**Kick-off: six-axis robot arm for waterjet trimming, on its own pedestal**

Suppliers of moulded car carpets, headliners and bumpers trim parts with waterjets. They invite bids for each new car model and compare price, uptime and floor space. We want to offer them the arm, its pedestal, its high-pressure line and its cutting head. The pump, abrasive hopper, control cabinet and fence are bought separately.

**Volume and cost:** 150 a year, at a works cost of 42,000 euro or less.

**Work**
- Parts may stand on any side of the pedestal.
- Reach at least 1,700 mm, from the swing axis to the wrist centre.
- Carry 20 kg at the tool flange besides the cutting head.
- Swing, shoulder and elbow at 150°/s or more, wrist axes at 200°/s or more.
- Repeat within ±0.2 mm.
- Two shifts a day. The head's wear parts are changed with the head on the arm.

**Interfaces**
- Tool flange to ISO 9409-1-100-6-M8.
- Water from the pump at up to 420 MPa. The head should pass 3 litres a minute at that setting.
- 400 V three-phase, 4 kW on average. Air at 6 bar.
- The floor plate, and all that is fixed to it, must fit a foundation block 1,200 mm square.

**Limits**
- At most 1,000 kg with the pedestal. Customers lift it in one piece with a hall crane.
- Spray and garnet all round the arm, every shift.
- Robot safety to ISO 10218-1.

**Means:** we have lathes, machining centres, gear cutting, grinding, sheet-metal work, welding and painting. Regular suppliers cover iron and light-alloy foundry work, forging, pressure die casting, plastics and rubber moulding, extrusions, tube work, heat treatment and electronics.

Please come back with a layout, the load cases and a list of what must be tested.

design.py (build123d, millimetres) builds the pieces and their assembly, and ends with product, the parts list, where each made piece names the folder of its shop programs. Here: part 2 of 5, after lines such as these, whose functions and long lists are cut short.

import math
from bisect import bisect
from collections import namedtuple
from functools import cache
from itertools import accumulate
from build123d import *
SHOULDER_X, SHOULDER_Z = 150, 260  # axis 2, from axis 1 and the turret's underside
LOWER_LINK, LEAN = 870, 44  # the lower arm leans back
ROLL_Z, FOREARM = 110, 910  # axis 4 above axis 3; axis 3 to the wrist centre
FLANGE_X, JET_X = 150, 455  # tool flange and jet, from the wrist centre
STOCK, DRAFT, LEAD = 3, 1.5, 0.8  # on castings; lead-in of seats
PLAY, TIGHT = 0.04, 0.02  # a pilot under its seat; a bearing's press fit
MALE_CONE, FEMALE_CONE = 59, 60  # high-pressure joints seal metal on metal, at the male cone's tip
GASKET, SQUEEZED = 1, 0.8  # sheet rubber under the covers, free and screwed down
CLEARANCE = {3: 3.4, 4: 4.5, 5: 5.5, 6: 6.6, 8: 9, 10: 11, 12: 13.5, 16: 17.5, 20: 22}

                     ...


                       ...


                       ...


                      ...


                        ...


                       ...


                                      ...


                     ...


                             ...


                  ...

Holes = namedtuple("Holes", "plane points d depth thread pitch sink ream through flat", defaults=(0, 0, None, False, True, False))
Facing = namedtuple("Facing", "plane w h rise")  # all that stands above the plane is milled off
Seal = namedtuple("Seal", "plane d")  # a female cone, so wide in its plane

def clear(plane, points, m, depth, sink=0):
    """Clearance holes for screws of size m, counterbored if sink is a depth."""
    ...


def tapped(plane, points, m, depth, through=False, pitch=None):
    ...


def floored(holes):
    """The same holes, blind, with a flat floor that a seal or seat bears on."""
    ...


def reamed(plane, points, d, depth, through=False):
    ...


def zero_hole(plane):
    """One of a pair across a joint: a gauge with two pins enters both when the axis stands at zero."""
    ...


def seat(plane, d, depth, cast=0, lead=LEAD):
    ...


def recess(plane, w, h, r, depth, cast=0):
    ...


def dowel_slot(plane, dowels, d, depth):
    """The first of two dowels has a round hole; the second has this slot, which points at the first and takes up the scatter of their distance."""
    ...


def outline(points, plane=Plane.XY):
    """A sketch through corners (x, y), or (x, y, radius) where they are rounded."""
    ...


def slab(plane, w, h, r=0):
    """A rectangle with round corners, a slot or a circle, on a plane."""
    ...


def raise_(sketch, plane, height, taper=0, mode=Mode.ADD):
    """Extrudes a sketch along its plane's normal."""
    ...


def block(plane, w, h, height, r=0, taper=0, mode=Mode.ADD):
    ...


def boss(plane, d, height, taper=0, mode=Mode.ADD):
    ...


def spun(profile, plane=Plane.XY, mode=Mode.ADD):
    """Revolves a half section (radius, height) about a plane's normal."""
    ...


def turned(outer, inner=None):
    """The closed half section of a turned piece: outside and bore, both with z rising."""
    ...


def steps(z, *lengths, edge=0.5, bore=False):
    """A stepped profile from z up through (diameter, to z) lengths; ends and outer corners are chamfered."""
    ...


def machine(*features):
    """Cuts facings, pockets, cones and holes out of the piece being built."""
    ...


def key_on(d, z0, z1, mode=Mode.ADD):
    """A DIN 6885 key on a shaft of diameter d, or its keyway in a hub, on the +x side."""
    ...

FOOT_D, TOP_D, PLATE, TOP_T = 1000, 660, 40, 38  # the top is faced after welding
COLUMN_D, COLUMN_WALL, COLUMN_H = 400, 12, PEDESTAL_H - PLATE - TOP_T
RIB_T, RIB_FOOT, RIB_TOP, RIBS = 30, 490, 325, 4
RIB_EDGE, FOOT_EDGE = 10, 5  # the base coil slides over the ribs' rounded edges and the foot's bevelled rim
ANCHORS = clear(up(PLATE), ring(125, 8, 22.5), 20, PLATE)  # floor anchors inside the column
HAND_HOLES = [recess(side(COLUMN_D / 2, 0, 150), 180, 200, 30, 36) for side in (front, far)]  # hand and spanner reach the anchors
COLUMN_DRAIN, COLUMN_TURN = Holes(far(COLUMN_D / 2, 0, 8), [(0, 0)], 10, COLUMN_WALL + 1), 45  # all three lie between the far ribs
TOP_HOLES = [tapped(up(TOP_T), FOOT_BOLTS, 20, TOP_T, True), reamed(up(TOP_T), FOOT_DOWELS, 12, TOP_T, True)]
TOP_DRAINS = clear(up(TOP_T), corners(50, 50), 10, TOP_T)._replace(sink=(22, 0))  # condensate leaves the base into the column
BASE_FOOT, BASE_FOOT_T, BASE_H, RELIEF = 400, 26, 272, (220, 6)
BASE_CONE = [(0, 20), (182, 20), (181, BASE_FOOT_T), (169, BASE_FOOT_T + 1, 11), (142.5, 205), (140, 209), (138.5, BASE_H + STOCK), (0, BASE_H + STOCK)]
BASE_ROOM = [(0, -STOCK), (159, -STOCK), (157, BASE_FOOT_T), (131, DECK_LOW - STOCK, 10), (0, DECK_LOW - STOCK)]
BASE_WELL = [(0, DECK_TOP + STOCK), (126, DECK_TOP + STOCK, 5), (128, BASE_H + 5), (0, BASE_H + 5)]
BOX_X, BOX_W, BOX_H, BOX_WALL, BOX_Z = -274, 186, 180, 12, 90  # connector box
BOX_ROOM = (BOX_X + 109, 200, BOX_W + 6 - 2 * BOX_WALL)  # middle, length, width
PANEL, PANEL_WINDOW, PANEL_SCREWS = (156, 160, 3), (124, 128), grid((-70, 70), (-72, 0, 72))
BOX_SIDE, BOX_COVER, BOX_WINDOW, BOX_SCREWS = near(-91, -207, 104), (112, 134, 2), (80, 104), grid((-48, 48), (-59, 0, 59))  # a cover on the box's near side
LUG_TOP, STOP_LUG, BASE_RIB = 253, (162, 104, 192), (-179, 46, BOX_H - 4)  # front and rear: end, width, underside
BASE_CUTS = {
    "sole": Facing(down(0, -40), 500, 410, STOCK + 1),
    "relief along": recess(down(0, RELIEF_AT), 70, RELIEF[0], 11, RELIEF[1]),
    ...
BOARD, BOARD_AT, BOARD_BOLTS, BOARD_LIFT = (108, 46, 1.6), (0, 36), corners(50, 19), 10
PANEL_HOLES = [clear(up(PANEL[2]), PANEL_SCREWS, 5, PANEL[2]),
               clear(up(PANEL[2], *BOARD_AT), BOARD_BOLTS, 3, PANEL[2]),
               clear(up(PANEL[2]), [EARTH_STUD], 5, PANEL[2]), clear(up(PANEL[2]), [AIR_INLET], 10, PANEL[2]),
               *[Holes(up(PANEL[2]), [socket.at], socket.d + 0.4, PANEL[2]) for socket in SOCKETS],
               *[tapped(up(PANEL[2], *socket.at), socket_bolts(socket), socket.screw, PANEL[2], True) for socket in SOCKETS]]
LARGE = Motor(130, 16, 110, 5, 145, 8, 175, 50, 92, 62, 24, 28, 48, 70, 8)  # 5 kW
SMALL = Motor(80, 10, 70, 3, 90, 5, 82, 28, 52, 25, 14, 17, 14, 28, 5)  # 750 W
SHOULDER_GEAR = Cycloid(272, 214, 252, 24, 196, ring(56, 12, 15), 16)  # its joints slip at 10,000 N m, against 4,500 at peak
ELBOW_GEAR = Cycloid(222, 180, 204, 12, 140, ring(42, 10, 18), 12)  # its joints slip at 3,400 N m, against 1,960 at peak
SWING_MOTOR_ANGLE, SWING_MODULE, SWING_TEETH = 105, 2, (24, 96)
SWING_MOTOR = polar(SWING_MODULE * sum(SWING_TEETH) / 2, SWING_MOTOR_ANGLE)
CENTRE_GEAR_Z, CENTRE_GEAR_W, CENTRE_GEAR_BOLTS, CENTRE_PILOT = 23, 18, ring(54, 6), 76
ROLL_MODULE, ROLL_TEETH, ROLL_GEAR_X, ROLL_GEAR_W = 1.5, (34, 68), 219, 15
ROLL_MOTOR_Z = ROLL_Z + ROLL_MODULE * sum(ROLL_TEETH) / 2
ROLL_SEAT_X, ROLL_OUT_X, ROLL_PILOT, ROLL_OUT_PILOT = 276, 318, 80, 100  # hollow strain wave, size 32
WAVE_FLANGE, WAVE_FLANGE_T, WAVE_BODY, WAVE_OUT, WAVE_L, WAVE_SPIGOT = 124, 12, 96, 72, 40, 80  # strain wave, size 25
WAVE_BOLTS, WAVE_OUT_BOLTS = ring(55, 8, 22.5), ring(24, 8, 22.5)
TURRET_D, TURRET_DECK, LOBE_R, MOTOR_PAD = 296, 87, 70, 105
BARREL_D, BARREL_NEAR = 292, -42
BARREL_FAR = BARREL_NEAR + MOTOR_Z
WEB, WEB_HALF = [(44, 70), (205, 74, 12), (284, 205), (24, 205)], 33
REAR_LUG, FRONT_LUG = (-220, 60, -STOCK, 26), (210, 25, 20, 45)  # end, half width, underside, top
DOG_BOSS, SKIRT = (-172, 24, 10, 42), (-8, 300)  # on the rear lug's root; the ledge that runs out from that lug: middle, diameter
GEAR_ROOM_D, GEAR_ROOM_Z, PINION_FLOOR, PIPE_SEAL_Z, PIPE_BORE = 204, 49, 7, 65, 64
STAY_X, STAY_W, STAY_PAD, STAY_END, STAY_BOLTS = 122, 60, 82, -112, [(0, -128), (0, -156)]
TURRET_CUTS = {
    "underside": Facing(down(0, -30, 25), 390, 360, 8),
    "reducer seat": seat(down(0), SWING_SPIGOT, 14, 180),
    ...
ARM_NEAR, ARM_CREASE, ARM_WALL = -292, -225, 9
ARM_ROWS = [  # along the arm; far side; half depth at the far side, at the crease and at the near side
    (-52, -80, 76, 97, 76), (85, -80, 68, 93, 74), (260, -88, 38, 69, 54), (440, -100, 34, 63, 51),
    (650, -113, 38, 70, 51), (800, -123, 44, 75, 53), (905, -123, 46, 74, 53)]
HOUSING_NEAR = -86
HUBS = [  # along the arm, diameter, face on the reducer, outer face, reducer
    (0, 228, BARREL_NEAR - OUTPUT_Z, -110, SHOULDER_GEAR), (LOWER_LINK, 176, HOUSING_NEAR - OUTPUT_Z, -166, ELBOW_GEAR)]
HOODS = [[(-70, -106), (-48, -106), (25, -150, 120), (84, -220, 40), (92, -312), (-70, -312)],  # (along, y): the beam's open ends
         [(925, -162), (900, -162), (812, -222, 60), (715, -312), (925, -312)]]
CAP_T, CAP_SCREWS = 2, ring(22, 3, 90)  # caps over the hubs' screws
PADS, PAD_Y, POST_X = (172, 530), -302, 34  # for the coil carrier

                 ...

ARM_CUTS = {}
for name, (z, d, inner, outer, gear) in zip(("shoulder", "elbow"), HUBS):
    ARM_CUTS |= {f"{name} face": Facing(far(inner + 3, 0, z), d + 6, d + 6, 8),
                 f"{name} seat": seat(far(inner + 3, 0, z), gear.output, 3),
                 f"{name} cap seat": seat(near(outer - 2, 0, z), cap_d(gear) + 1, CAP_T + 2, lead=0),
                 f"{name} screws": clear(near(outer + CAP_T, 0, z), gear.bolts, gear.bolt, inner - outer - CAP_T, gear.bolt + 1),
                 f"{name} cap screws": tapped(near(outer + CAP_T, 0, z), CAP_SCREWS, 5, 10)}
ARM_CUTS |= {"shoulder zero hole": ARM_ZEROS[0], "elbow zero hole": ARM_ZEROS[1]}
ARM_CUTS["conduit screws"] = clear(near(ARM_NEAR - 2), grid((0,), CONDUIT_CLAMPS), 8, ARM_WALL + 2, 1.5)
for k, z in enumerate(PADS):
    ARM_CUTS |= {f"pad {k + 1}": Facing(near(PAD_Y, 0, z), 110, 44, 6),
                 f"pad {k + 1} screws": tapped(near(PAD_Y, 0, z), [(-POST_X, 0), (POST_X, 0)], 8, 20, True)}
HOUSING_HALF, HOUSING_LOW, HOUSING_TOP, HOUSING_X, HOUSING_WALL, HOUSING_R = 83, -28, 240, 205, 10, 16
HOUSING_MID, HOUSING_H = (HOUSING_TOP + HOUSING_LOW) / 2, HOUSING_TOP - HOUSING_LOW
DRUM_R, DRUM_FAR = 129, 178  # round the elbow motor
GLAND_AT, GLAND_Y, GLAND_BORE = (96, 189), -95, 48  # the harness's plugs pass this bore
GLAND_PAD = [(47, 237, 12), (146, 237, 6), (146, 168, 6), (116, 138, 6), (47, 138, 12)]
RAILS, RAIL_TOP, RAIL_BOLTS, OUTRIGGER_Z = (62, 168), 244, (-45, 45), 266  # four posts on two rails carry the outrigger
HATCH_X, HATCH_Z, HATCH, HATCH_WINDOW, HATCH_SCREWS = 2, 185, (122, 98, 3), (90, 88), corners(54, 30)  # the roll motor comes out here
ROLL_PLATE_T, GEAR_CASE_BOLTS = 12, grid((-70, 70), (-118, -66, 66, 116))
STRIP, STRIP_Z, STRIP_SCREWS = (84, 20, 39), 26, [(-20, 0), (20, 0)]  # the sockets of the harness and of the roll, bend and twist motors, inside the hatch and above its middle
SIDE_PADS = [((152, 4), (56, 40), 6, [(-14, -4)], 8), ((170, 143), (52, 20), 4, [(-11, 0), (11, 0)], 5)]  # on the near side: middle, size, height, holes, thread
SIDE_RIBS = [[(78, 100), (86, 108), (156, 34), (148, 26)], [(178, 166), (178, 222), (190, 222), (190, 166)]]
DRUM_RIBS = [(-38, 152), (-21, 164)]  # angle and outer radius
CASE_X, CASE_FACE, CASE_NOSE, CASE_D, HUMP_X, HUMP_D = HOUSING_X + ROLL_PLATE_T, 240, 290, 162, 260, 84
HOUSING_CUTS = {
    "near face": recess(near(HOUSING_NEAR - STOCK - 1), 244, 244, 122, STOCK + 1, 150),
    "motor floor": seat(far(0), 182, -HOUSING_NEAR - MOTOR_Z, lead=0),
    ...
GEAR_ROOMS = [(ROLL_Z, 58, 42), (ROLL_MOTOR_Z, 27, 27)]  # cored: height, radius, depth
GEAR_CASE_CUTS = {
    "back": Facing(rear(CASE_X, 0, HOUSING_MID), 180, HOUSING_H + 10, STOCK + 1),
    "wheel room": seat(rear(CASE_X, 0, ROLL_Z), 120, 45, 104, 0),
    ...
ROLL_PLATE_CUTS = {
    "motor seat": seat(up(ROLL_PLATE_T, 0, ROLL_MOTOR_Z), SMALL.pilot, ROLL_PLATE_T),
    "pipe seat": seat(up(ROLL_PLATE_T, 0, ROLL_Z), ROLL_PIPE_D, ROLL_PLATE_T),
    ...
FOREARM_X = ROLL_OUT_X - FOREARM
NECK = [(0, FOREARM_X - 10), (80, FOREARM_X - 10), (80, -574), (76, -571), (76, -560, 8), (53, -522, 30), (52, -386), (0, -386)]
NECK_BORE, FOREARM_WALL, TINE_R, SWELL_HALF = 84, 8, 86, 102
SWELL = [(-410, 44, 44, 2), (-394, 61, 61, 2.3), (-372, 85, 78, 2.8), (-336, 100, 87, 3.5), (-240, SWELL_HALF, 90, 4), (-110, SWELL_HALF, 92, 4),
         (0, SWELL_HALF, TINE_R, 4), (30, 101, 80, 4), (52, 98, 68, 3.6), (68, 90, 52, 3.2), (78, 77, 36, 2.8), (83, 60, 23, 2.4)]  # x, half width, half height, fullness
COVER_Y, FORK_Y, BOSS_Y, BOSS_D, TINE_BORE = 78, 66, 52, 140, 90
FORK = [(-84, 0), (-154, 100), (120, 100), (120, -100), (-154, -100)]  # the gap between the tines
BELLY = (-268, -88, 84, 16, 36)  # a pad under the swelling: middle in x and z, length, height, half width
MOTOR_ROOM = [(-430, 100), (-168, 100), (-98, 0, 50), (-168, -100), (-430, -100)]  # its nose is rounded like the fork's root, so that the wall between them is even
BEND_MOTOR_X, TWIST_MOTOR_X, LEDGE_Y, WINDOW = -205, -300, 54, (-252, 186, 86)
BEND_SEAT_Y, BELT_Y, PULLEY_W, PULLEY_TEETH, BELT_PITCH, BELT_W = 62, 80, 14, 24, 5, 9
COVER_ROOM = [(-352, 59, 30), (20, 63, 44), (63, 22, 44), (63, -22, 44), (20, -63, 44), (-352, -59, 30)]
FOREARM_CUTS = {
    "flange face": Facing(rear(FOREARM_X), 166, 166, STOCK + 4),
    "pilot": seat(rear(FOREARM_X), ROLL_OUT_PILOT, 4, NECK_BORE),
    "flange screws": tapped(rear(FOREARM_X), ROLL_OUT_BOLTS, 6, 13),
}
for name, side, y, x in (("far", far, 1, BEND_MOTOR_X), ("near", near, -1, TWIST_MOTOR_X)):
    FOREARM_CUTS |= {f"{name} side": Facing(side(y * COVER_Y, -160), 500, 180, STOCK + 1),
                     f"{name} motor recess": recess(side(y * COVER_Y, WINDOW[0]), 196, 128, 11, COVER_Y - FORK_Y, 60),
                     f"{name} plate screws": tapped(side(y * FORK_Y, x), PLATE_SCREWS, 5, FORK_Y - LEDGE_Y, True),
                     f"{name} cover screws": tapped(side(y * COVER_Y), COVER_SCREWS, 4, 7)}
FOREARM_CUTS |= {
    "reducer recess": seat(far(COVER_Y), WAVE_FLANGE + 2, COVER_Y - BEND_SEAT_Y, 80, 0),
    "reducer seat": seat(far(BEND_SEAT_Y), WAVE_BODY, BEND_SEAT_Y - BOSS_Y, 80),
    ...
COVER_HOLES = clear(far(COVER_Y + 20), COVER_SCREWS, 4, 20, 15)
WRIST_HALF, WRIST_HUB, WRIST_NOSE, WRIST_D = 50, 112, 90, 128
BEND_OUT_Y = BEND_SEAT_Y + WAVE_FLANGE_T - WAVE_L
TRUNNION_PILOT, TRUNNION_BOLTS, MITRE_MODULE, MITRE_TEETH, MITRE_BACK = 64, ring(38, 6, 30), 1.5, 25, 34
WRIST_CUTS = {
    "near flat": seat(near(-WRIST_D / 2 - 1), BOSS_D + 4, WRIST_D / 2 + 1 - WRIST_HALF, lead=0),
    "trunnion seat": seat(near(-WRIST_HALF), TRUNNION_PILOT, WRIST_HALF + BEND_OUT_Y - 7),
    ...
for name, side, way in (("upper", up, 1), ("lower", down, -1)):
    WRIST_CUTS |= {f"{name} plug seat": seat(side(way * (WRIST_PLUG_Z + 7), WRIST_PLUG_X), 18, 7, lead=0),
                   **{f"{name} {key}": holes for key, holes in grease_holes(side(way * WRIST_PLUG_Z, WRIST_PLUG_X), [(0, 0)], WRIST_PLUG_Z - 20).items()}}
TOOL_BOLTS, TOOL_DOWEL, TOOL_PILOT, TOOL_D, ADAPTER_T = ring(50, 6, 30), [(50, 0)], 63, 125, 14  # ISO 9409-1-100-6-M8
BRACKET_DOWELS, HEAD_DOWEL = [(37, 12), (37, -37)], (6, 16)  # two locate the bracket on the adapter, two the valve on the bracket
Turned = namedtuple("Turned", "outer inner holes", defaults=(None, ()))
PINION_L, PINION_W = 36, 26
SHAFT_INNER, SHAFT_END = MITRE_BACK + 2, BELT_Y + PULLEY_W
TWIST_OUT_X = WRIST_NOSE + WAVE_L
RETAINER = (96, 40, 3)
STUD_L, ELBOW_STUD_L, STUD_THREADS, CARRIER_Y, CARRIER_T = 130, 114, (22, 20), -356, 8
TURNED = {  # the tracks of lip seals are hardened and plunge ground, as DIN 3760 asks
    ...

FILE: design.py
    "Tool flange": Turned(steps(TWIST_OUT_X - 2, (TOOL_D, FLANGE_X), edge=1), steps(TWIST_OUT_X - 2, (WAVE_OUT, TWIST_OUT_X), (30, TWIST_OUT_X + 8), (TOOL_PILOT, FLANGE_X), bore=True),
                          [clear(up(TWIST_OUT_X + 8), WAVE_OUT_BOLTS, 6, 8), tapped(up(FLANGE_X), TOOL_BOLTS, 8, 14), reamed(up(FLANGE_X), TOOL_DOWEL, 8, 10),
                           zero_hole(rear(-TOOL_D / 2, 0, FLANGE_X - 14))]),
    "Tool adapter": Turned(steps(FLANGE_X - 5, (TOOL_PILOT - PLAY, FLANGE_X), (TOOL_D - 2, FLANGE_X + ADAPTER_T), edge=1), None,
                           [clear(up(FLANGE_X + ADAPTER_T), TOOL_BOLTS, 8, ADAPTER_T), reamed(up(FLANGE_X + ADAPTER_T), TOOL_DOWEL, 8, ADAPTER_T, True),
                            reamed(up(FLANGE_X + ADAPTER_T), BRACKET_DOWELS, HEAD_DOWEL[0], HEAD_DOWEL[1] / 2 + 1)]),
    "Carrier post": Turned(steps(0, (25, PAD_Y - CARRIER_Y - CARRIER_T)), steps(0, (CLEARANCE[8], PAD_Y - CARRIER_Y - CARRIER_T), bore=True)),
    "Outrigger post": Turned(steps(0, (30, OUTRIGGER_Z - RAIL_TOP)), steps(0, (CLEARANCE[8], OUTRIGGER_Z - RAIL_TOP), bore=True)),
    **{name: Turned(steps(-STUD_THREADS[0], (12, -3), (9.4, 0), (20, length), (9.4, length + 3), (12, length + STUD_THREADS[1]), edge=1.2))
       for name, length in (("Shoulder stud", STUD_L), ("Elbow stud", ELBOW_STUD_L))},
}
SHAFT_KEYS = [(24.5, 14), (BELT_Y + PULLEY_W / 2, 12)]  # middle and length of the twist shaft's keys

# ---------------------------------------------------------------- tube kit
TUBE_D, TUBE_WALL, TUBE_LIFT, TUBE_BEND = 6, 2, 16, 40
TUBE_TIP, TUBE_THREAD, TUBE_PITCH = 3.2, 14.5, -0.75  # each end is coned to this tip, and has a left-hand M6 x 0.75 that ends deep in the gland
TUBE_CONE = cone_length(TUBE_D, TUBE_TIP, MALE_CONE)
COLLAR_D, COLLAR_SPAN = 9.5, (4, 13.5)  # from the tube's tip
GLAND_D, GLAND_PITCH, GLAND_SCREWED, GLAND_OUT = 14, 1.5, 8.5, 18  # the gland presses on the collar, and its collet grips the plain tube at its mouth
PORT_THREAD, PORT_FLOOR, PORT_MOUTH, WATER_D = 11, 14, 5, 2.8  # M14 x 1.5 port with a cone in its floor
PORT_DEPTH, WEEP_DEPTH, WEEP_D = PORT_FLOOR + cone_length(PORT_MOUTH, TUBE_TIP, FEMALE_CONE), 12.5, 2
CLAMP, CLAMP_SCREWS = (34, 20, 28), [(-10, 0), (10, 0)]
COIL_R, SHOULDER_TURNS, ELBOW_TURNS = 108, 6, 5  # the outer turns lie behind the cheeks
SWING_EASY, SHOULDER_EASY, ELBOW_EASY = 50, 58, -73  # each coil is wound to be free of strain at this angle, so that both ends of the travel bend it alike
GUARD_D = 7.5  # clear sleeving, shrunk onto the two open coils, takes their rubbing
SHOULDER_RANGE, ELBOW_RANGE = [LEAN - 90, LEAN + 135], [-170, 67 - LEAN]  # the outrigger ends the elbow's rise; at the end of its fall the sagging forearm coil stays 85 off the turret and 25 off its eye
CROSSING = math.degrees(math.asin(2 * COIL_R / LOWER_LINK))  # the line between the two coils, against the lower arm
LINE_Y, COUPLING_Z = CARRIER_Y - TUBE_LIFT, LOWER_LINK / 2
CHEEK_D, CHEEK_HOLE, STUDS = 244, 110, ring(70, 3, 15)
CARRIER_HALF, CARRIER_SLOT, CARRIER_HOLE = 80, (165, 620, 22), 176
STRUT_Y = -469
STAY_Y, STAY_T, STAY_R, STAY_HEAD = STRUT_Y + STUD_L, 10, 15, 168  # holds the strut to the turret
STRUT = [(127, 10), (127, -480, 20), (32, -480, 20), (-2, -100), (0, 0), (85, 85)]  # across and along the lower arm
STRUT_CLAMPS, STRUT_COUPLING = (-128, -182, -382, -434), -282  # a length of tube is 6 m, so a coupling lies behind the strut
OUTRIGGER_T, OUTRIGGER_R, DROP_Y, DROP_LOW, DROP_W = 8, 10, -427, 138, 96
OUTRIGGER_TOP = OUTRIGGER_Z + OUTRIGGER_T
RISER_Y, TOP_LINE_Z, DROP_CLAMPS = DROP_Y - TUBE_LIFT, OUTRIGGER_TOP + TUBE_LIFT, (150, 206)
OUTRIGGER = [(-COIL_R + DROP_W / 2, -360, 60), (70, -215, 150), (215, -112, 120), (320, -90, 15), (320, 105, 15), (-20, 105, 60), (-COIL_R - 12, -40, 100), (-COIL_R - DROP_W / 2, -360, 60)]
GUSSET_X, GUSSET = -COIL_R + 36, (150, 92)
FRONT_BLOCK_X, TOP_LINE_Y, LEAD_CLAMPS, AIR_VALVE_AT = 215, 50, (278, 306), (240, 92)
JUNCTION, JUNCTION_SCREWS = (44, 40, 28), [(-15, 0), (15, 0)]  # across, along the tube, high
CORNER, CORNER_NOSE, CORNER_FACE = (46, 68, 46), 14, 30  # its nose hangs below the outrigger; the top line's port, from the riser
CORNER_EAR, CORNER_GAP, CORNER_SCREWS = 6, 22, [(-17, 46), (17, 46)]  # two ears lie on the outrigger
BASE_COIL_R, BASE_COIL_Z, BASE_COIL_PITCH, BASE_COIL_TURNS, INLET_Y = 482, 112, 73, 3, 175
BASE_COIL_BAR, COUPLING_L = 660, 40  # degrees that the first length of tube makes; a coupling behind the pedestal joins the next
# A splint bridges each coupling that lies in a coil. Its halves grip the plain tube beyond both glands, so that the coil's bending passes the threads by
SPLINT, SPLINT_WINDOW, SPLINT_GAP, SPLINT_SCREWS = (36, 140, 10), (25, 82), 0.3, [(9.5, -55), (9.5, 55)]
CHORD, CLAMPING = SPLINT[1] / 2 + 8, 15  # the straight on each side of a coupling in a coil, and between two bends
SWING_LEAD, SWING_LEAD_R, STRUT_LEAD = (-520, (95, -560, 380), (550, -360, 380)), 150, 650  # corners from the base coil's top turn, and the last one below the shoulder
INLET_POST, INLET_POST_Y, INLET_CLAMPS = (84, 96, 10), 82, (-28, 28)  # holds the inlet behind the rear rib
ARM_COIL_X, ARM_COIL_PITCH, ARM_COIL_R, ARM_LEAD_R = -173, 68, TOP_LINE_Z - ROLL_Z, 100  # round the forearm, from its near side
ARM_COIL_TURNS, TOOL_LINE_TURNS = 1.5, 4.25  # before and after a coupling behind the wrist
TOOL_LINE_X, TOOL_CLAMPS = 214, (-4, -60)

# ---------------------------------------------------------------- tool and cutting head, from the wrist centre
BRACKET_Y, BRACKET_T, BRACKET_X, BRACKET_NOSE = 31, 20, FLANGE_X + ADAPTER_T, 248
VALVE_TOP, VALVE_LOW, VALVE_L, VALVE_NEAR = -155, -193, 72, -17
VALVE_Z = (VALVE_TOP + VALVE_LOW) / 2
BRACKET = [(BRACKET_X, 38), (BRACKET_NOSE, 38), (BRACKET_NOSE, -58, 11), (412, VALVE_TOP, 11), (505, VALVE_TOP, 6), (505, VALVE_LOW, 6), (394, VALVE_LOW, 11), (200, -78, 11), (BRACKET_X, -78)]
VALVE_SCREWS, VALVE_DOWELS = [(26, -10), (26, 10)], [(-24, 0), (26, 0)]
BRACKET_CUTS = {
    "clamp screws": tapped(up(BRACKET_T, TOOL_LINE_X), [(x, z) for x, _ in CLAMP_SCREWS for z in TOOL_CLAMPS], 5, 12),
    "valve screws": tapped(up(BRACKET_T, JET_X, VALVE_Z), VALVE_SCREWS, 6, 13),
    "flange screws": clear(front(BRACKET_NOSE), [(z, BRACKET_Y + BRACKET_T - y) for y, z in (TOOL_BOLTS[0], TOOL_BOLTS[-1])], 8, BRACKET_NOSE - BRACKET_X),
    "valve dowels": reamed(up(BRACKET_T, JET_X, VALVE_Z), VALVE_DOWELS, HEAD_DOWEL[0], HEAD_DOWEL[1] / 2 + 1),
    "flange dowels": reamed(rear(BRACKET_X), [(z, y - BRACKET_Y - BRACKET_T) for y, z in BRACKET_DOWELS], HEAD_DOWEL[0], HEAD_DOWEL[1] / 2 + 1),
}
RISER = (CLAMP[0], 78, BRACKET_Y - TUBE_LIFT)
RISER_HOLES = clear(up(RISER[2]), [(x, z - sum(TOOL_CLAMPS) / 2) for x, _ in CLAMP_SCREWS for z in TOOL_CLAMPS], 5, RISER[2])
VALVE_BOSS_D, VALVE_HEAD, VALVE_FOOT = 32, -135, -209
VALVE_THREAD, HEAD_THREAD, NUT_THREAD, HEAD_PITCH = 20, 16, 20, 1.5
SEAT_Z, SEAT_D, SEAT_L, NEEDLE_D, NEEDLE_LIFT, VALVE_BORE = -181.5, 10, 4, 2, 1.5, 4  # the floor above the valve seat
LINER_D, LINER_BORE, NOZZLE_BORE = 10, 3.2, 10.1  # a length of drawn high-pressure tube, bonded into the nozzle tube, holds the water and both cones
HEAD_TIP, HEAD_MOUTH, HEAD_ROOT = 5, 7, 8  # cones of seat and orifice: the water pushes on a tip with 8 kN, and 60 N m seal it
HEAD_CONE, HEAD_SUNK, HEAD_SEAT = cone_length(HEAD_ROOT, HEAD_TIP, MALE_CONE), cone_length(HEAD_MOUTH, HEAD_TIP, FEMALE_CONE), cone_length(HEAD_MOUTH, LINER_BORE, FEMALE_CONE)
SEAT_TOP = SEAT_Z + HEAD_SUNK
SEAT_LOW = SEAT_TOP - 2 * HEAD_CONE - SEAT_L
SEAL_Z, SEAL_POCKET, NEEDLE_SEAL = -160.5, (8, 5), (8.2, 1.4, 3.8)  # the needle's seal is squeezed by 12% and backed by the actuator's nose
MIXER_TOP, MIXER_FLOOR, MIXER_LOW, MIXER_END = -398, -421, -449, -463
CHAMBER_D, ORIFICE_FLANGE, ORIFICE_PILOT = 6, (12, 3), 4  # the orifice's pilot and the mixing tube sit in bores that are cut in one chucking
ORIFICE_TOP = MIXER_FLOOR + ORIFICE_FLANGE[1] + HEAD_CONE
NOZZLE_LOW, NOZZLE_TOP, NOZZLE_FLOOR = ORIFICE_TOP - HEAD_SUNK, SEAT_Z - 1.5, SEAT_LOW + HEAD_SUNK
NOZZLE_THREADS = (NOZZLE_LOW + 3, MIXER_TOP - 2), (VALVE_FOOT + 2, NOZZLE_TOP - 4)  # the shoulders stay 1 clear, so that orifice and seat take the load
NUT_LOW, NUT_D, NUT_FLATS, DISC_LOW, JET_Z, FOCUS_D, FOCUS_L = -474, 28, 24, -494, -521, 7.14, 76
GARNET_RISE = 40  # the garnet inlet rises toward the front
GARNET = Plane(Pos(0, 0, -437) * Rot(0, -GARNET_RISE, 0) * front(18).location)
GARNET_CUTS = [seat(GARNET.offset(8), 11, 8, lead=0), tapped(GARNET, [(0, 0)], 6, 8), Holes(GARNET, [(0, 0)], 3.5, 18, through=False)]
def flats(d, across, z, length): return [recess(side(way * d / 2, 0, z), 2 * d, length, 5.5, (d - across) / 2) for side, way in ((near, -1), (far, 1))]
def weeps(plane, points, depth=6): return Holes(plane, points, WEEP_D, depth)  # they let a leak out before it loads a thread
MIXER_CUTS = [*flats(32, 27, MIXER_TOP - 9, 14), weeps(far(16), [(0, -MIXER_FLOOR - 1.5)], 9)]
TURNED |= {
    "Nozzle tube": Turned(steps(NOZZLE_LOW, (14, NOZZLE_THREADS[0][0]), (HEAD_THREAD, NOZZLE_THREADS[0][1]), (13.6, MIXER_TOP + 1), (22, VALVE_FOOT - 1),
                                (17.6, NOZZLE_THREADS[1][0]), (VALVE_THREAD, NOZZLE_THREADS[1][1]), (18, NOZZLE_TOP), edge=1),
                          steps(NOZZLE_LOW, (NOZZLE_BORE, NOZZLE_TOP), edge=0.3, bore=True), flats(22, 19, MIXER_TOP + 12, 16)),
    "Nozzle liner": Turned(steps(NOZZLE_LOW, (LINER_D, NOZZLE_FLOOR), edge=0.3),
                           [(HEAD_MOUTH / 2, NOZZLE_LOW), (LINER_BORE / 2, NOZZLE_LOW + HEAD_SEAT), (LINER_BORE / 2, NOZZLE_FLOOR - HEAD_SEAT), (HEAD_MOUTH / 2, NOZZLE_FLOOR)]),
    "Mixing body": Turned(steps(MIXER_END, (NUT_THREAD, MIXER_LOW - 3), (17.6, MIXER_LOW), (32, MIXER_TOP), edge=1),
                          steps(MIXER_END, (FOCUS_D + 0.03, JET_Z + FOCUS_L), (CHAMBER_D, MIXER_FLOOR), (14.5, MIXER_FLOOR + 2.5), (HEAD_THREAD, MIXER_TOP), edge=0, bore=True), GARNET_CUTS + MIXER_CUTS),
    "Nozzle nut": Turned(steps(NUT_LOW - 10, (16.6, NUT_LOW - 6), (16, NUT_LOW), (NUT_D, MIXER_LOW - 1), edge=0.8),
                         steps(NUT_LOW - 10, (7.5, MIXER_END - 4), (18.5, MIXER_END - 1.5), (NUT_THREAD, MIXER_LOW - 1), edge=0, bore=True)),
    "Splash disc": Turned([(48, DISC_LOW), (48, DISC_LOW + 2), (11, DISC_LOW + 9), (11, NUT_LOW - 0.5), (10.5, NUT_LOW)],
                          steps(DISC_LOW, (17, NUT_LOW - 5.9), (16, NUT_LOW), edge=0, bore=True)),  # polyurethane of 95 Shore A, it stretches over the nut's barb by hand
}


def port(plane, depth):
    """A high-pressure port: the gland's thread, the cone that the tube seals in, and the water passage behind it."""
    return [floored(tapped(plane, [(0, 0)], GLAND_D, PORT_THREAD, pitch=GLAND_PITCH)), Seal(plane.offset(-PORT_FLOOR), PORT_MOUTH), Holes(plane, [(0, 0)], WATER_D, depth, through=False)]


JUNCTION_CUTS = [*port(near(-JUNCTION[1] / 2, 0, TUBE_LIFT), JUNCTION[1] / 2 + 1), *port(far(JUNCTION[1] / 2, 0, TUBE_LIFT), JUNCTION[1] / 2 + 1),
                 weeps(up(JUNCTION[2]), grid((0,), (WEEP_DEPTH - JUNCTION[1] / 2, JUNCTION[1] / 2 - WEEP_DEPTH))),
                 clear(up(JUNCTION[2]), JUNCTION_SCREWS, 5, JUNCTION[2], 4)]
COUPLING_CUTS = [*port(down(-COUPLING_L / 2), COUPLING_L / 2 + 1), *port(up(COUPLING_L / 2), COUPLING_L / 2 + 1), weeps(far(9.5), grid((0,), (WEEP_DEPTH - COUPLING_L / 2, COUPLING_L / 2 - WEEP_DEPTH)))]
SPLINT_CUTS = [recess(up(SPLINT[2]), *SPLINT_WINDOW, 4.5, SPLINT[2]), tapped(down(SPLINT_GAP), [(-x, y) for x, y in SPLINT_SCREWS], 5, SPLINT[2] - SPLINT_GAP, True),
               clear(up(SPLINT[2]), SPLINT_SCREWS, 5, SPLINT[2] - SPLINT_GAP, 5.5)]
CORNER_END, CORNER_LINE, EAR_TOP = CORNER[1] - CORNER_NOSE, CORNER_NOSE + TUBE_LIFT, CORNER_NOSE + CORNER_EAR
CORNER_CUTS = [*port(down(0), CORNER_LINE + 1), *port(far(CORNER_FACE, 0, CORNER_LINE), CORNER_FACE + 1),
               recess(down(0, 0, CORNER[1] / 2 + 6), CORNER[0] + 26, CORNER_END - CORNER_NOSE + 12, 11, CORNER_NOSE),
               recess(up(CORNER[2], 0, CORNER_FACE + 20), CORNER[0] + 26, 40, 11, CORNER[2] - EAR_TOP), recess(up(EAR_TOP, 0, CORNER_FACE + 20), CORNER_GAP, 40, CORNER_GAP / 2, CORNER_EAR + 1),
               weeps(up(CORNER[2]), [(0, CORNER_FACE - WEEP_DEPTH)], 10), weeps(near(-CORNER_NOSE), [(0, WEEP_DEPTH)], 8),
               clear(up(EAR_TOP), CORNER_SCREWS, 5, CORNER_EAR)]
VALVE_INLET = rear(-VALVE_L / 2, 0, VALVE_Z)
VALVE_CUTS = [floored(tapped(up(VALVE_HEAD), [(0, 0)], VALVE_THREAD, VALVE_HEAD - SEAL_Z - 2 * HEAD_PITCH, pitch=HEAD_PITCH)),
              floored(tapped(down(VALVE_FOOT), [(0, 0)], VALVE_THREAD, SEAT_Z - VALVE_FOOT - 2 * HEAD_PITCH, pitch=HEAD_PITCH)),
              floored(Holes(up(VALVE_HEAD), [(0, 0)], SEAL_POCKET[0], VALVE_HEAD - SEAL_Z + SEAL_POCKET[1])),
              Holes(up(VALVE_HEAD), [(0, 0)], VALVE_BORE, VALVE_HEAD - SEAT_Z), Seal(down(SEAT_Z), HEAD_MOUTH), *port(VALVE_INLET, VALVE_L / 2 - 1),
              reamed(far(BRACKET_Y, 0, VALVE_Z), VALVE_DOWELS[:1], HEAD_DOWEL[0], HEAD_DOWEL[1] / 2 + 1), dowel_slot(far(BRACKET_Y, 0, VALVE_Z), VALVE_DOWELS, HEAD_DOWEL[0], HEAD_DOWEL[1] / 2 + 1),
              weeps(near(VALVE_NEAR), [(0, SEAL_Z + 1.5), (0, SEAT_Z - 1.5), (WEEP_DEPTH - VALVE_L / 2, VALVE_Z)], 12),
              clear(near(VALVE_NEAR, 0, VALVE_Z), VALVE_SCREWS, 6, BRACKET_Y - VALVE_NEAR, 7)]


# ================================================================ lofted bodies
def section_at(x, half_y, half_z, n, slope):
    """A full, rounded outline across X, widest on y = 0, where the mould parts."""
    edges = []
    for way in (1, -1):
        lean, turns = slope * half_y, [k * math.pi / 400 for k in range(401)]
        rise = [abs(math.sin(t)) ** (2 / n) if 0 < k < 400 else 0 for k, t in enumerate(turns)]
        fine = [Vector(x, way * half_y * r, (half_z - lean * r) * math.copysign(abs(math.cos(t)) ** (2 / n), math.cos(t))) for t, r in zip(turns, rise)]
        run = [0, *accumulate((b - a).length for a, b in zip(fine, fine[1:]))]
        spots = [(bisect(run, s := run[-1] * k / 12) - 1, s) for k in range(1, 12)]
        points = [fine[0], *(fine[i] + (fine[i + 1] - fine[i]) * ((s - run[i]) / (run[i + 1] - run[i])) for i, s in spots), fine[-1]]
        ways = [Vector(0, out * way * half_y, -lean).normalized() * (run[-1] / 12) for out in (1, -1)]
        edges.append(Edge.make_spline(points, ways, parameters=list(range(13)), scale=False))
    return Wire(edges)


def even(rows, count):
    """Rows at even steps, on curves that pass through the given ones and never overshoot them."""
    spans = [math.hypot(b[0] - a[0], max(abs(v - u) for u, v in zip(a[1:], b[1:]))) for a, b in zip(rows, rows[1:])]
    rates = [[(v - u) / h for u, v in zip(a, b)] for a, b, h in zip(rows, rows[1:], spans)]
    slopes = [rates[0], *([2 * p * q / (p + q) if p * q > 0 else 0 for p, q in zip(a, b)] for a, b in zip(rates, rates[1:])), rates[-1]]
    out = []
    for i in range(count):
        s, k = i * sum(spans) / (count - 1), 0
        while k < len(spans) - 1 and s > spans[k]:
            s, k = s - spans[k], k + 1
        t, h = s / spans[k], spans[k]
        out.append([(1 + 2 * t) * (1 - t) ** 2 * a + t * (1 - t) ** 2 * h * p + t * t * (3 - 2 * t) * b + t * t * (t - 1) * h * q
                    for a, b, p, q in zip(rows[k], rows[k + 1], slopes[k], slopes[k + 1])])
    return out


@cache
def swelling(wall=0):
    """The forearm's swelling with its tines and covers, or the room inside it."""
    rows = [(x + wall * (x < -350), y - wall, z - wall, n) for x, y, z, n in SWELL if not wall or x <= 0]
    return Solid.make_loft([section_at(*row, math.tan(math.radians(DRAFT))) for row in even(rows, 32)])


@cache
def beam(wall=0):
    """The lower arm's beam, with its chamfered near side, or the room inside it. The mould parts on x = 0."""
    wires = []
    for z, y_far, x_far, x_crease, x_near in even(ARM_ROWS, 13):
        shoulder = (x_crease - wall - 5, y_far - 42 - wall / 2, 40 - wall)
        half = [(x_far - wall / 2, y_far - wall, 22 - wall), shoulder, (x_crease - wall, ARM_CREASE, 22 - wall), (x_near - wall * 0.7, ARM_NEAR + wall, 15 - wall)]
        crown = [(0, ARM_NEAR + wall - 1.5)], [(0, y_far - wall + 1.5)]
        wires.append(outline(crown[1] + half + crown[0] + [(-x, y, r) for x, y, r in half[::-1]], up(z)).wire())
    return Solid.make_loft(wires)


def drafted(sketch_at, half, centre=0):
    """A body along y that narrows both ways from its parting."""
    for way, length in ((-1, half[0]), (1, half[1])):
        plane = near(centre)
        raise_(sketch_at(plane), plane, -way * length, DRAFT)


def drafted_end(x, way, half=100):
    """Trims the end of a body at x, with faces that lean back from the parting on y = 0."""
    ridge = x + way * half * math.tan(math.radians(DRAFT))
    raise_(outline([(x, -half), (ridge, 0), (x, half), (x + way * 200, half), (x + way * 200, -half)], up(-300)), up(-300), 600, mode=Mode.SUBTRACT)


def along_y(profile, x=0, z=0, mode=Mode.ADD):
    """Revolves a half section (radius, y) about a line along y."""
    spun(profile, far(0, x, z), mode)


# ================================================================ castings, as poured and as machined
@cache
def base_body():
    with BuildPart() as body:
        block(up(-STOCK), BASE_FOOT, BASE_FOOT, BASE_FOOT_T + STOCK, 42, DRAFT)
        spun(BASE_CONE)
        with BuildPart() as box:
            block(up(-STOCK, BOX_X + 84.3), 180, BOX_W + 6, BOX_H + STOCK, 14, 1.1)
            fillet(box.edges().group_by(Axis.Z)[-1], 7)
        for end, width, low in (STOP_LUG, BASE_RIB):
            block(up(low, end / 2), abs(end), width, LUG_TOP - low, 4, DRAFT)
        spun(BASE_WELL, mode=Mode.SUBTRACT)
    return body.part


@cache
def base_room():
    """The room under the deck and in the connector box, cored."""
    with BuildPart() as room:
        block(up(-STOCK, BOX_ROOM[0]), *BOX_ROOM[1:], BOX_H + STOCK - BOX_WALL, 12, DRAFT)
        fillet(room.edges().group_by(Axis.Z)[-1], 6)
        spun(BASE_ROOM)
    return room.part


def finished(body, cuts, *cores):
    """A casting: its body less its cores, machined."""
    with BuildPart() as piece:
        add(body)
        add(cores, mode=Mode.SUBTRACT)
        machine(*cuts.values())
    return piece.part


def make_base():
    return finished(base_body(), BASE_CUTS, base_room())

@cache
def turret_body():
    r, (mx, my) = BARREL_D / 2, SWING_MOTOR
    with BuildPart() as body:
        boss(up(-STOCK - 4), TURRET_D, TURRET_DECK + STOCK + 8)
        with BuildPart(mode=Mode.INTERSECT):  # draft on deck and underside
            drafted(lambda p: slab(Plane(p.origin + (0, 0, (TURRET_DECK - 5) / 2), p.x_dir, p.z_dir), 400, TURRET_DECK + 6), (170, 170))
        with BuildPart():  # the swing motor's lobe
            raise_(outline([(mx - LOBE_R - 4, -2), (mx + LOBE_R + 4, -2), (mx + LOBE_R, my + LOBE_R, 22), (mx - LOBE_R, my + LOBE_R, 22)], up(-8)), up(-8), MOTOR_PAD + 20)
            with BuildPart(mode=Mode.INTERSECT):
                block(far(0, mx, MOTOR_PAD / 2), 240, MOTOR_PAD + 11, 220, taper=1.1)
        with BuildPart():  # the ledge
            boss(up(-STOCK - 4, SKIRT[0]), SKIRT[1], 40)
            with BuildPart(mode=Mode.INTERSECT):
                drafted(lambda p: slab(Plane(p.origin + (0, 0, 10), p.x_dir, p.z_dir), 400, 31), (170, 170))
        for end, half, low, top in (REAR_LUG, FRONT_LUG, DOG_BOSS):
            drafted(lambda p: slab(Plane(p.origin + ((end + math.copysign(100, end)) / 2, 0, (low + top) / 2), p.x_dir, p.z_dir), abs(end) - 100, top - low + 2, 4), (half, half))
        block(near(0, STAY_X, STAY_PAD - 16), STAY_W + 12, 48, 174, 5, DRAFT)
        drafted(lambda p: outline(WEB, p), (WEB_HALF, WEB_HALF))
        along_y([(0, BARREL_NEAR - STOCK), (r - 2, BARREL_NEAR - STOCK, 10), (r, 0), (r - 2, BARREL_FAR + STOCK, 14), (0, BARREL_FAR + STOCK)], SHOULDER_X, SHOULDER_Z)
        reducer_hollow(SHOULDER_GEAR, BARREL_NEAR, SHOULDER_X, SHOULDER_Z)
    return body.part


@cache
def turret_room():
    """The gear room with the ways for pipe and pinion, cored."""
    with BuildPart() as room:
        spun([(0, -12), (GEAR_ROOM_D / 2 - 5, -12), (GEAR_ROOM_D / 2 - 5, GEAR_ROOM_Z - 4, 6), (48, GEAR_ROOM_Z - 4), (46, 60), (27, 66), (27, TURRET_DECK + 3), (0, TURRET_DECK + 3)])
        boss(up(PINION_FLOOR, *SWING_MOTOR), LARGE.pilot - 8, MOTOR_PAD + 10 - PINION_FLOOR)
    return room.part


def reducer_hollow(gear, y, x=0, z=0):
    """The cast hollow that becomes a cycloidal reducer's seat."""
    along_y([(0, y - 10), (gear.spigot / 2 - 4, y - 10), (gear.spigot / 2 - 6, y + 40, 6), (0, y + 40)], x, z, Mode.SUBTRACT)


def make_turret():
    return finished(turret_body(), TURRET_CUTS, turret_room())


@cache
def hubs():
    with BuildPart() as both:
        for z, d, inner, outer, _ in HUBS:
            with BuildPart():
                along_y([(0, outer - 2), (d / 2, outer - 2, 9), (d / 2, inner + 12), (0, inner + 12)], 0, z)
                faces = [(-120, outer + 1), (0, outer - 1.3), (120, outer + 1), (120, inner + 5), (0, inner + 8), (-120, inner + 5)]  # with draft
                raise_(outline(faces, up(z - d)), up(z - d), 2 * d, mode=Mode.INTERSECT)
    return both.part


@cache
def lower_arm_body():
    with BuildPart() as body:
        add(beam())
        add(hubs())
        for z in PADS:
            drafted_pad = slab(front(0, PAD_Y + 8, z), 23, 38, 5)
            extrude(drafted_pad, 49, both=True, taper=DRAFT)
    return body.part


@cache
def hood_prints():
    with BuildPart() as prints:
        for hood in HOODS:
            extrude(outline([(p[1], p[0], *p[2:]) for p in hood], front(0)), 120, both=True, taper=1.1)
    return prints.part


@cache
def lower_arm_room():
    """The cable way along the beam and its two open ends, cored."""
    with BuildPart() as room:
        add(beam(ARM_WALL))
        add(hood_prints())
        add(hubs(), mode=Mode.SUBTRACT)
    return room.part


def make_lower_arm():
    return finished(lower_arm_body(), ARM_CUTS, lower_arm_room())


@cache
def housing_body():
    with BuildPart() as body:
        with BuildPart() as box:
            drafted(lambda p: outline([(-3, 20), (-3, HOUSING_TOP + 1, 18), (HOUSING_X + 40, HOUSING_TOP + 1), (HOUSING_X + 40, HOUSING_LOW - 1), (60, HOUSING_LOW - 1)], p), (HOUSING_HALF, HOUSING_HALF))
            sides = box.edges().group_by(Axis.Y)
            fillet([e for e in sides[0] + sides[-1] if e.center().X < HOUSING_X and (e.center().Z > 60 or e.center().X > 70)], HOUSING_R)
            drafted_end(HOUSING_X + 2.5, 1)
        along_y([(0, HOUSING_NEAR - STOCK), (118, HOUSING_NEAR - STOCK, 5), (DRUM_R, 0), (DRUM_R - 4.5, DRUM_FAR, 5), (0, DRUM_FAR)])
        root = near(HOUSING_WALL - HOUSING_HALF)
        raise_(outline(GLAND_PAD, root), root, root.origin.Y - GLAND_Y + STOCK, 3)
        wall = near(-HOUSING_HALF + 4)
        for middle, size, high, _, _ in SIDE_PADS:
            block(near(wall.origin.Y, *middle), *size, high + 4, 6, 8)
        for rib in SIDE_RIBS:
            raise_(outline([(*corner, 4) for corner in rib], wall), wall, 11, 8)
        for angle, r in DRUM_RIBS:
            block(Plane(Rot(0, -angle, 0) * far(0, r - 21).location), 46, 18, DRUM_FAR - 6, 7, 1.1)
        for x in RAILS:
            drafted(lambda p: slab(Plane(p.origin + (x, 0, RAIL_TOP - 3), p.x_dir, p.z_dir), 36, 14, 4), (62, 62))
        along_y([(0, 0), (DRUM_R - 18, 0, 10), (DRUM_R - 13.5, DRUM_FAR + 2), (0, DRUM_FAR + 2)], mode=Mode.SUBTRACT)
        reducer_hollow(ELBOW_GEAR, HOUSING_NEAR)
    return body.part


@cache
def housing_room():
    """The room for the roll motor and the harness, cored through the front and the hatch."""
    with BuildPart() as room:
        inner = HOUSING_HALF - HOUSING_WALL
        with BuildPart() as inside:
            block(near(inner, 95, HOUSING_MID), 168, HOUSING_H - 2 * HOUSING_WALL, 2 * inner, 16)
            fillet(inside.edges().group_by(Axis.Y)[0] + inside.edges().group_by(Axis.Y)[-1], 7)
        drafted(lambda p: slab(Plane(p.origin + (HOUSING_X + 15, 0, 117), p.x_dir, p.z_dir), 100, 227, 8), (57, 57))
        drafted(lambda p: slab(Plane(p.origin + (-10, 0, HATCH_Z), p.x_dir, p.z_dir), 88, HATCH_WINDOW[1], 8), (HATCH_WINDOW[0] / 2,) * 2)
        boss(far(-100), 2 * DRUM_R + 1, 200, mode=Mode.SUBTRACT)
    return room.part


def make_elbow_housing():
    return finished(housing_body(), HOUSING_CUTS, housing_room())


@cache
def gear_case_body():
    with BuildPart() as body:
        with BuildPart() as flange:
            block(front(CASE_X - STOCK, 0, HOUSING_MID), 2 * HOUSING_HALF + 1, HOUSING_H + 1, CASE_FACE - CASE_X + STOCK, HOUSING_R, DRAFT)
            fillet(flange.edges().group_by(Axis.X)[-1], 4)
        spun([(0, CASE_X), (CASE_D / 2 + 1, CASE_X), (CASE_D / 2 - 1, CASE_NOSE + STOCK), (0, CASE_NOSE + STOCK)], front(0, 0, ROLL_Z))
        spun([(0, CASE_X), (HUMP_D / 2 + 3, CASE_X), (HUMP_D / 2, HUMP_X, 8), (0, HUMP_X)], front(0, 0, ROLL_MOTOR_Z))
        spun([(0, ROLL_SEAT_X + STOCK), (54, ROLL_SEAT_X + STOCK, 4), (57, CASE_NOSE + 5), (0, CASE_NOSE + 5)], front(0, 0, ROLL_Z), Mode.SUBTRACT)
    return body.part


@cache
def gear_case_room():
    """The room for wheel and pinion, cored."""
    with BuildPart() as room:
        for z, r, depth in GEAR_ROOMS:
            spun([(0, CASE_X - STOCK), (r, CASE_X - STOCK), (r - 1, CASE_X + depth, 3), (0, CASE_X + depth)], front(0, 0, z))
    return room.part


def make_roll_gear_case():
    return finished(gear_case_body(), GEAR_CASE_CUTS, gear_case_room())


@cache
def forearm_body():
    with BuildPart() as body:
        add(swelling())
        block(far(-COVER_Y - STOCK), 1000, 300, 2 * (COVER_Y + STOCK), mode=Mode.INTERSECT)
        spun(NECK, front(0))
        drafted(lambda p: slab(Plane(p.origin + (BELLY[0], 0, BELLY[1]), p.x_dir, p.z_dir), *BELLY[2:4], 5), (BELLY[4],) * 2)
        drafted_end(FOREARM_X - 2.5, -1)
    return body.part


@cache
def forearm_room():
    """Neck, motor room, side windows and the gap of the fork, cored."""
    with BuildPart() as room:
        add(swelling(FOREARM_WALL))
        raise_(outline(MOTOR_ROOM, near(LEDGE_Y)), near(LEDGE_Y), 2 * LEDGE_Y, mode=Mode.INTERSECT)
        boss(front(FOREARM_X - 70), NECK_BORE, 288)
        drafted_end(FOREARM_X - 60, -1)
        drafted(lambda p: slab(Plane(p.origin + (WINDOW[0], 0, 0), p.x_dir, p.z_dir), WINDOW[1] + 4, WINDOW[2] + 4, 8), (COVER_Y + 30, COVER_Y + 30))
    with BuildPart() as gap:
        drafted(lambda p: outline([(*FORK[0], 60), *FORK[1:]], p), (FORK_Y, FORK_Y))
        for side, y in ((far, BOSS_Y), (near, -BOSS_Y)):
            boss(side(y), BOSS_D, 30, mode=Mode.SUBTRACT)
            boss(side(0), TINE_BORE, COVER_Y + 20, DRAFT)
    return room.part, gap.part


def make_forearm():
    return finished(forearm_body(), FOREARM_CUTS, *forearm_room())


@cache
def cover_body():
    with BuildPart() as body:
        add(swelling())
        block(far(COVER_Y - 2), 1000, 300, 40, mode=Mode.INTERSECT)
    return body.part


@cache
def cover_room():
    """The room for belt and pulleys, cored."""
    with BuildPart() as room:
        sections = [outline(COVER_ROOM, far(COVER_Y - 3)).face(), outline([(-326, 28, 20), (12, 32, 24), (36, 11, 24), (36, -11, 24), (12, -32, 24), (-326, -28, 20)], far(SHAFT_END + 2)).face()]
        loft(sections, ruled=True)
        boss(far(COVER_Y - 3), WAVE_FLANGE, 6, 10)  # clears the reducer's screws
    return room.part


COVER_CUTS = {"rim": Facing(near(COVER_Y + SQUEEZED, -155), 500, 190, 4), "screws": COVER_HOLES}


def make_forearm_cover():
    return finished(cover_body(), COVER_CUTS, cover_room())


@cache
def wrist_casting():
    with BuildPart() as casting:
        r = WRIST_D / 2
        spun([(0, -58), (58, -58, 56), (60, 30), (r, 70), (r, WRIST_NOSE + 10), (0, WRIST_NOSE + 10)], front(0))
        drafted_end(WRIST_NOSE + 2, 1)
        along_y([(0, -WRIST_HALF - STOCK), (WRIST_HUB / 2, -WRIST_HALF - STOCK), (WRIST_HUB / 2 + 5, 0), (WRIST_HUB / 2, WRIST_HALF + STOCK), (0, WRIST_HALF + STOCK)])
        along_y([(0, BEND_OUT_Y + 5), (43, BEND_OUT_Y + 5, 4), (46, r + 5), (0, r + 5)], mode=Mode.SUBTRACT)
    return casting.part


@cache
def wrist_room():
    """The room for trunnion and mitre gears, cored, with its two prints."""
    with BuildPart() as room:
        along_y([(0, -95), (26.5, -95), (28, 0), (27, BEND_OUT_Y - 10, 4), (0, BEND_OUT_Y - 10)])
        spun([(0, 0), (19, 0), (19, 63), (36, 70), (36, 140), (0, 140)], front(0))
        drafted_end(130, 1)
    return room.part


def make_wrist_body():
    return finished(wrist_casting(), WRIST_CUTS, wrist_room())


# ================================================================ turned pieces and gears
def turned_piece(name):
    size = TURNED[name]
    with BuildPart() as piece:
        spun(turned(size.outer, size.inner))
        machine(*size.holes)
    return piece.part


def flank(module, teeth, backlash):
    """Points (radius, angle from the tooth's middle) up an involute flank of 20 degrees."""
    pitch, involute = module * teeth / 2, lambda a: math.tan(a) - a
    base, root = pitch * math.cos(math.radians(20)), pitch - 1.25 * module
    half = (math.pi * module / 2 - backlash) / (2 * pitch) + involute(math.radians(20))
    radii = [root + (2.25 * module + 0.2) * k / 5 for k in range(6)]
    return [(r, math.degrees(half - involute(math.acos(min(base / r, 1))))) for r in radii]


BACKLASH = 0.1


def toothed(name, module, teeth, z0, z1, key=None):
    with BuildPart() as gear:
        add(turned_piece(name))
        side = flank(module, teeth, BACKLASH)
        with BuildSketch(up(z0 - 1)):
            with BuildSketch(mode=Mode.PRIVATE) as gap:
                with BuildLine():
                    a = Spline([polar(r, angle) for r, angle in side])
                    b = Spline([polar(r, 360 / teeth - angle) for r, angle in side])
                    Line(a @ 0, b @ 0)
                    Line(a @ 1, b @ 1)
                make_face()
            with PolarLocations(0, teeth):
                add(gap.sketch)
        extrude(amount=z1 - z0 + 2, mode=Mode.SUBTRACT)
        if key:
            key_on(key, -1, z1 + 1, Mode.SUBTRACT)
    return gear.part


def make_centre_gear(): return toothed("Centre gear", SWING_MODULE, SWING_TEETH[1], 0, CENTRE_GEAR_W)
def make_swing_pinion(): return toothed("Swing pinion", SWING_MODULE, SWING_TEETH[0], PINION_L - PINION_W, PINION_L, LARGE.shaft)
def make_roll_pinion(): return toothed("Roll pinion", ROLL_MODULE, ROLL_TEETH[0], 0, ROLL_GEAR_W, SMALL.shaft)
def make_roll_wheel(): return toothed("Roll wheel", ROLL_MODULE, ROLL_TEETH[1], 0, ROLL_GEAR_W)
def make_swing_pipe(): return turned_piece("Swing pipe")
def make_roll_pipe(): return turned_piece("Roll pipe")
def make_trunnion(): return turned_piece("Trunnion")
def make_shaft_spacer(): return turned_piece("Shaft spacer")
def make_wrist_nose(): return turned_piece("Wrist nose")
def make_tool_flange(): return turned_piece("Tool flange")
def make_tool_adapter(): return turned_piece("Tool adapter")
def make_carrier_post(): return turned_piece("Carrier post")
def make_outrigger_post(): return turned_piece("Outrigger post")
def make_shoulder_stud(): return turned_piece("Shoulder stud")
def make_elbow_stud(): return turned_piece("Elbow stud")
def make_nozzle_tube(): return turned_piece("Nozzle tube")
def make_nozzle_liner(): return turned_piece("Nozzle liner")
def make_mixing_body(): return turned_piece("Mixing body")
def make_splash_disc(): return turned_piece("Splash disc")


NUT_HEXAGON = outline(ring(NUT_FLATS / math.sqrt(3), 6))


def make_nozzle_nut():
    with BuildPart() as nut:
        add(turned_piece("Nozzle nut"))
        raise_(NUT_HEXAGON, Plane.XY, JET_Z, mode=Mode.INTERSECT)
    return nut.part


KEY_SEATS = [recess(front(SMALL.shaft / 2, 0, z), 5, length, 2.5, 3) for z, length in SHAFT_KEYS]


def make_twist_shaft():
    with BuildPart() as shaft:
        add(turned_piece("Twist shaft"))
        machine(*KEY_SEATS)
    return shaft.part


# ================================================================ plates
def plate(sketch, thickness, *holes):
    with BuildPart() as piece:
        raise_(sketch, Plane.XY, thickness)
        machine(*holes)
    return piece.part


def disc(d, hole=0):
    with BuildSketch() as sketch:
        Circle(d / 2)
        if hole:
            Circle(hole / 2, mode=Mode.SUBTRACT)
    return sketch.sketch


def make_pedestal_top(): return plate(disc(TOP_D), TOP_T, TOP_DRAINS, *TOP_HOLES)
def make_pedestal_column(): return plate(disc(COLUMN_D, COLUMN_D - 2 * COLUMN_WALL), COLUMN_H, COLUMN_DRAIN, *HAND_HOLES)


def make_pedestal_foot():
    with BuildPart() as foot:
        add(plate(disc(FOOT_D), PLATE, ANCHORS))
        chamfer(foot.faces().sort_by(Axis.Z)[-1].outer_wire().edges(), FOOT_EDGE)
    return foot.part


RIB = [(COLUMN_D / 2, 0), (RIB_FOOT, 0), (RIB_TOP, COLUMN_H), (COLUMN_D / 2, COLUMN_H)]


def make_pedestal_rib():
    with BuildPart() as rib:
        raise_(outline(RIB), Plane.XY, RIB_T)
        slope = rib.faces().sort_by(Axis.X)[-1]
        fillet(slope.edges().filter_by(Plane.XY), RIB_EDGE)
    return rib.part


INLET_HOLES = tapped(up(INLET_POST[2], 0, BASE_COIL_Z - PLATE), [(along, x) for along in INLET_CLAMPS for x, _ in CLAMP_SCREWS], 5, INLET_POST[2], True)


def make_inlet_post():
    w, h, t = INLET_POST
    return plate(outline([(-w / 2, 0), (w / 2, 0), (w / 2, h, 6), (-w / 2, h, 6)]), t, INLET_HOLES)


HATCH_HOLES = [clear(up(HATCH[2]), HATCH_SCREWS, 5, HATCH[2]), clear(up(HATCH[2], 0, -STRIP_Z), STRIP_SCREWS, 5, HATCH[2])]
BOX_COVER_HOLES = clear(up(BOX_COVER[2]), BOX_SCREWS, 5, BOX_COVER[2])


def make_connector_plate(): return plate(slab(Plane.XY, *PANEL[:2], 6), PANEL[2], *PANEL_HOLES)
def make_box_cover(): return plate(slab(Plane.XY, *BOX_COVER[:2], 8), BOX_COVER[2], BOX_COVER_HOLES)
def make_shoulder_cap(): return plate(disc(cap_d(SHOULDER_GEAR)), CAP_T, clear(up(CAP_T), CAP_SCREWS, 5, CAP_T))
def make_elbow_cap(): return plate(disc(cap_d(ELBOW_GEAR)), CAP_T, clear(up(CAP_T), CAP_SCREWS, 5, CAP_T))
def make_hatch(): return plate(slab(Plane.XY, *HATCH[:2], 8), HATCH[2], *HATCH_HOLES)
def make_bearing_retainer(): return plate(disc(*RETAINER[:2]), RETAINER[2], clear(up(RETAINER[2]), TRUNNION_BOLTS, 5, RETAINER[2]))
def make_roll_motor_plate(): return plate(slab(up(0, 0, HOUSING_MID), 2 * HOUSING_HALF, HOUSING_H, HOUSING_R), ROLL_PLATE_T, *ROLL_PLATE_CUTS.values())
def make_clamp_riser(): return plate(slab(Plane.XY, *RISER[:2], 3), RISER[2], RISER_HOLES)
def make_board(): return plate(slab(Plane.XY, *BOARD[:2]), BOARD[2], Holes(up(BOARD[2]), BOARD_BOLTS, 3.2, BOARD[2]))
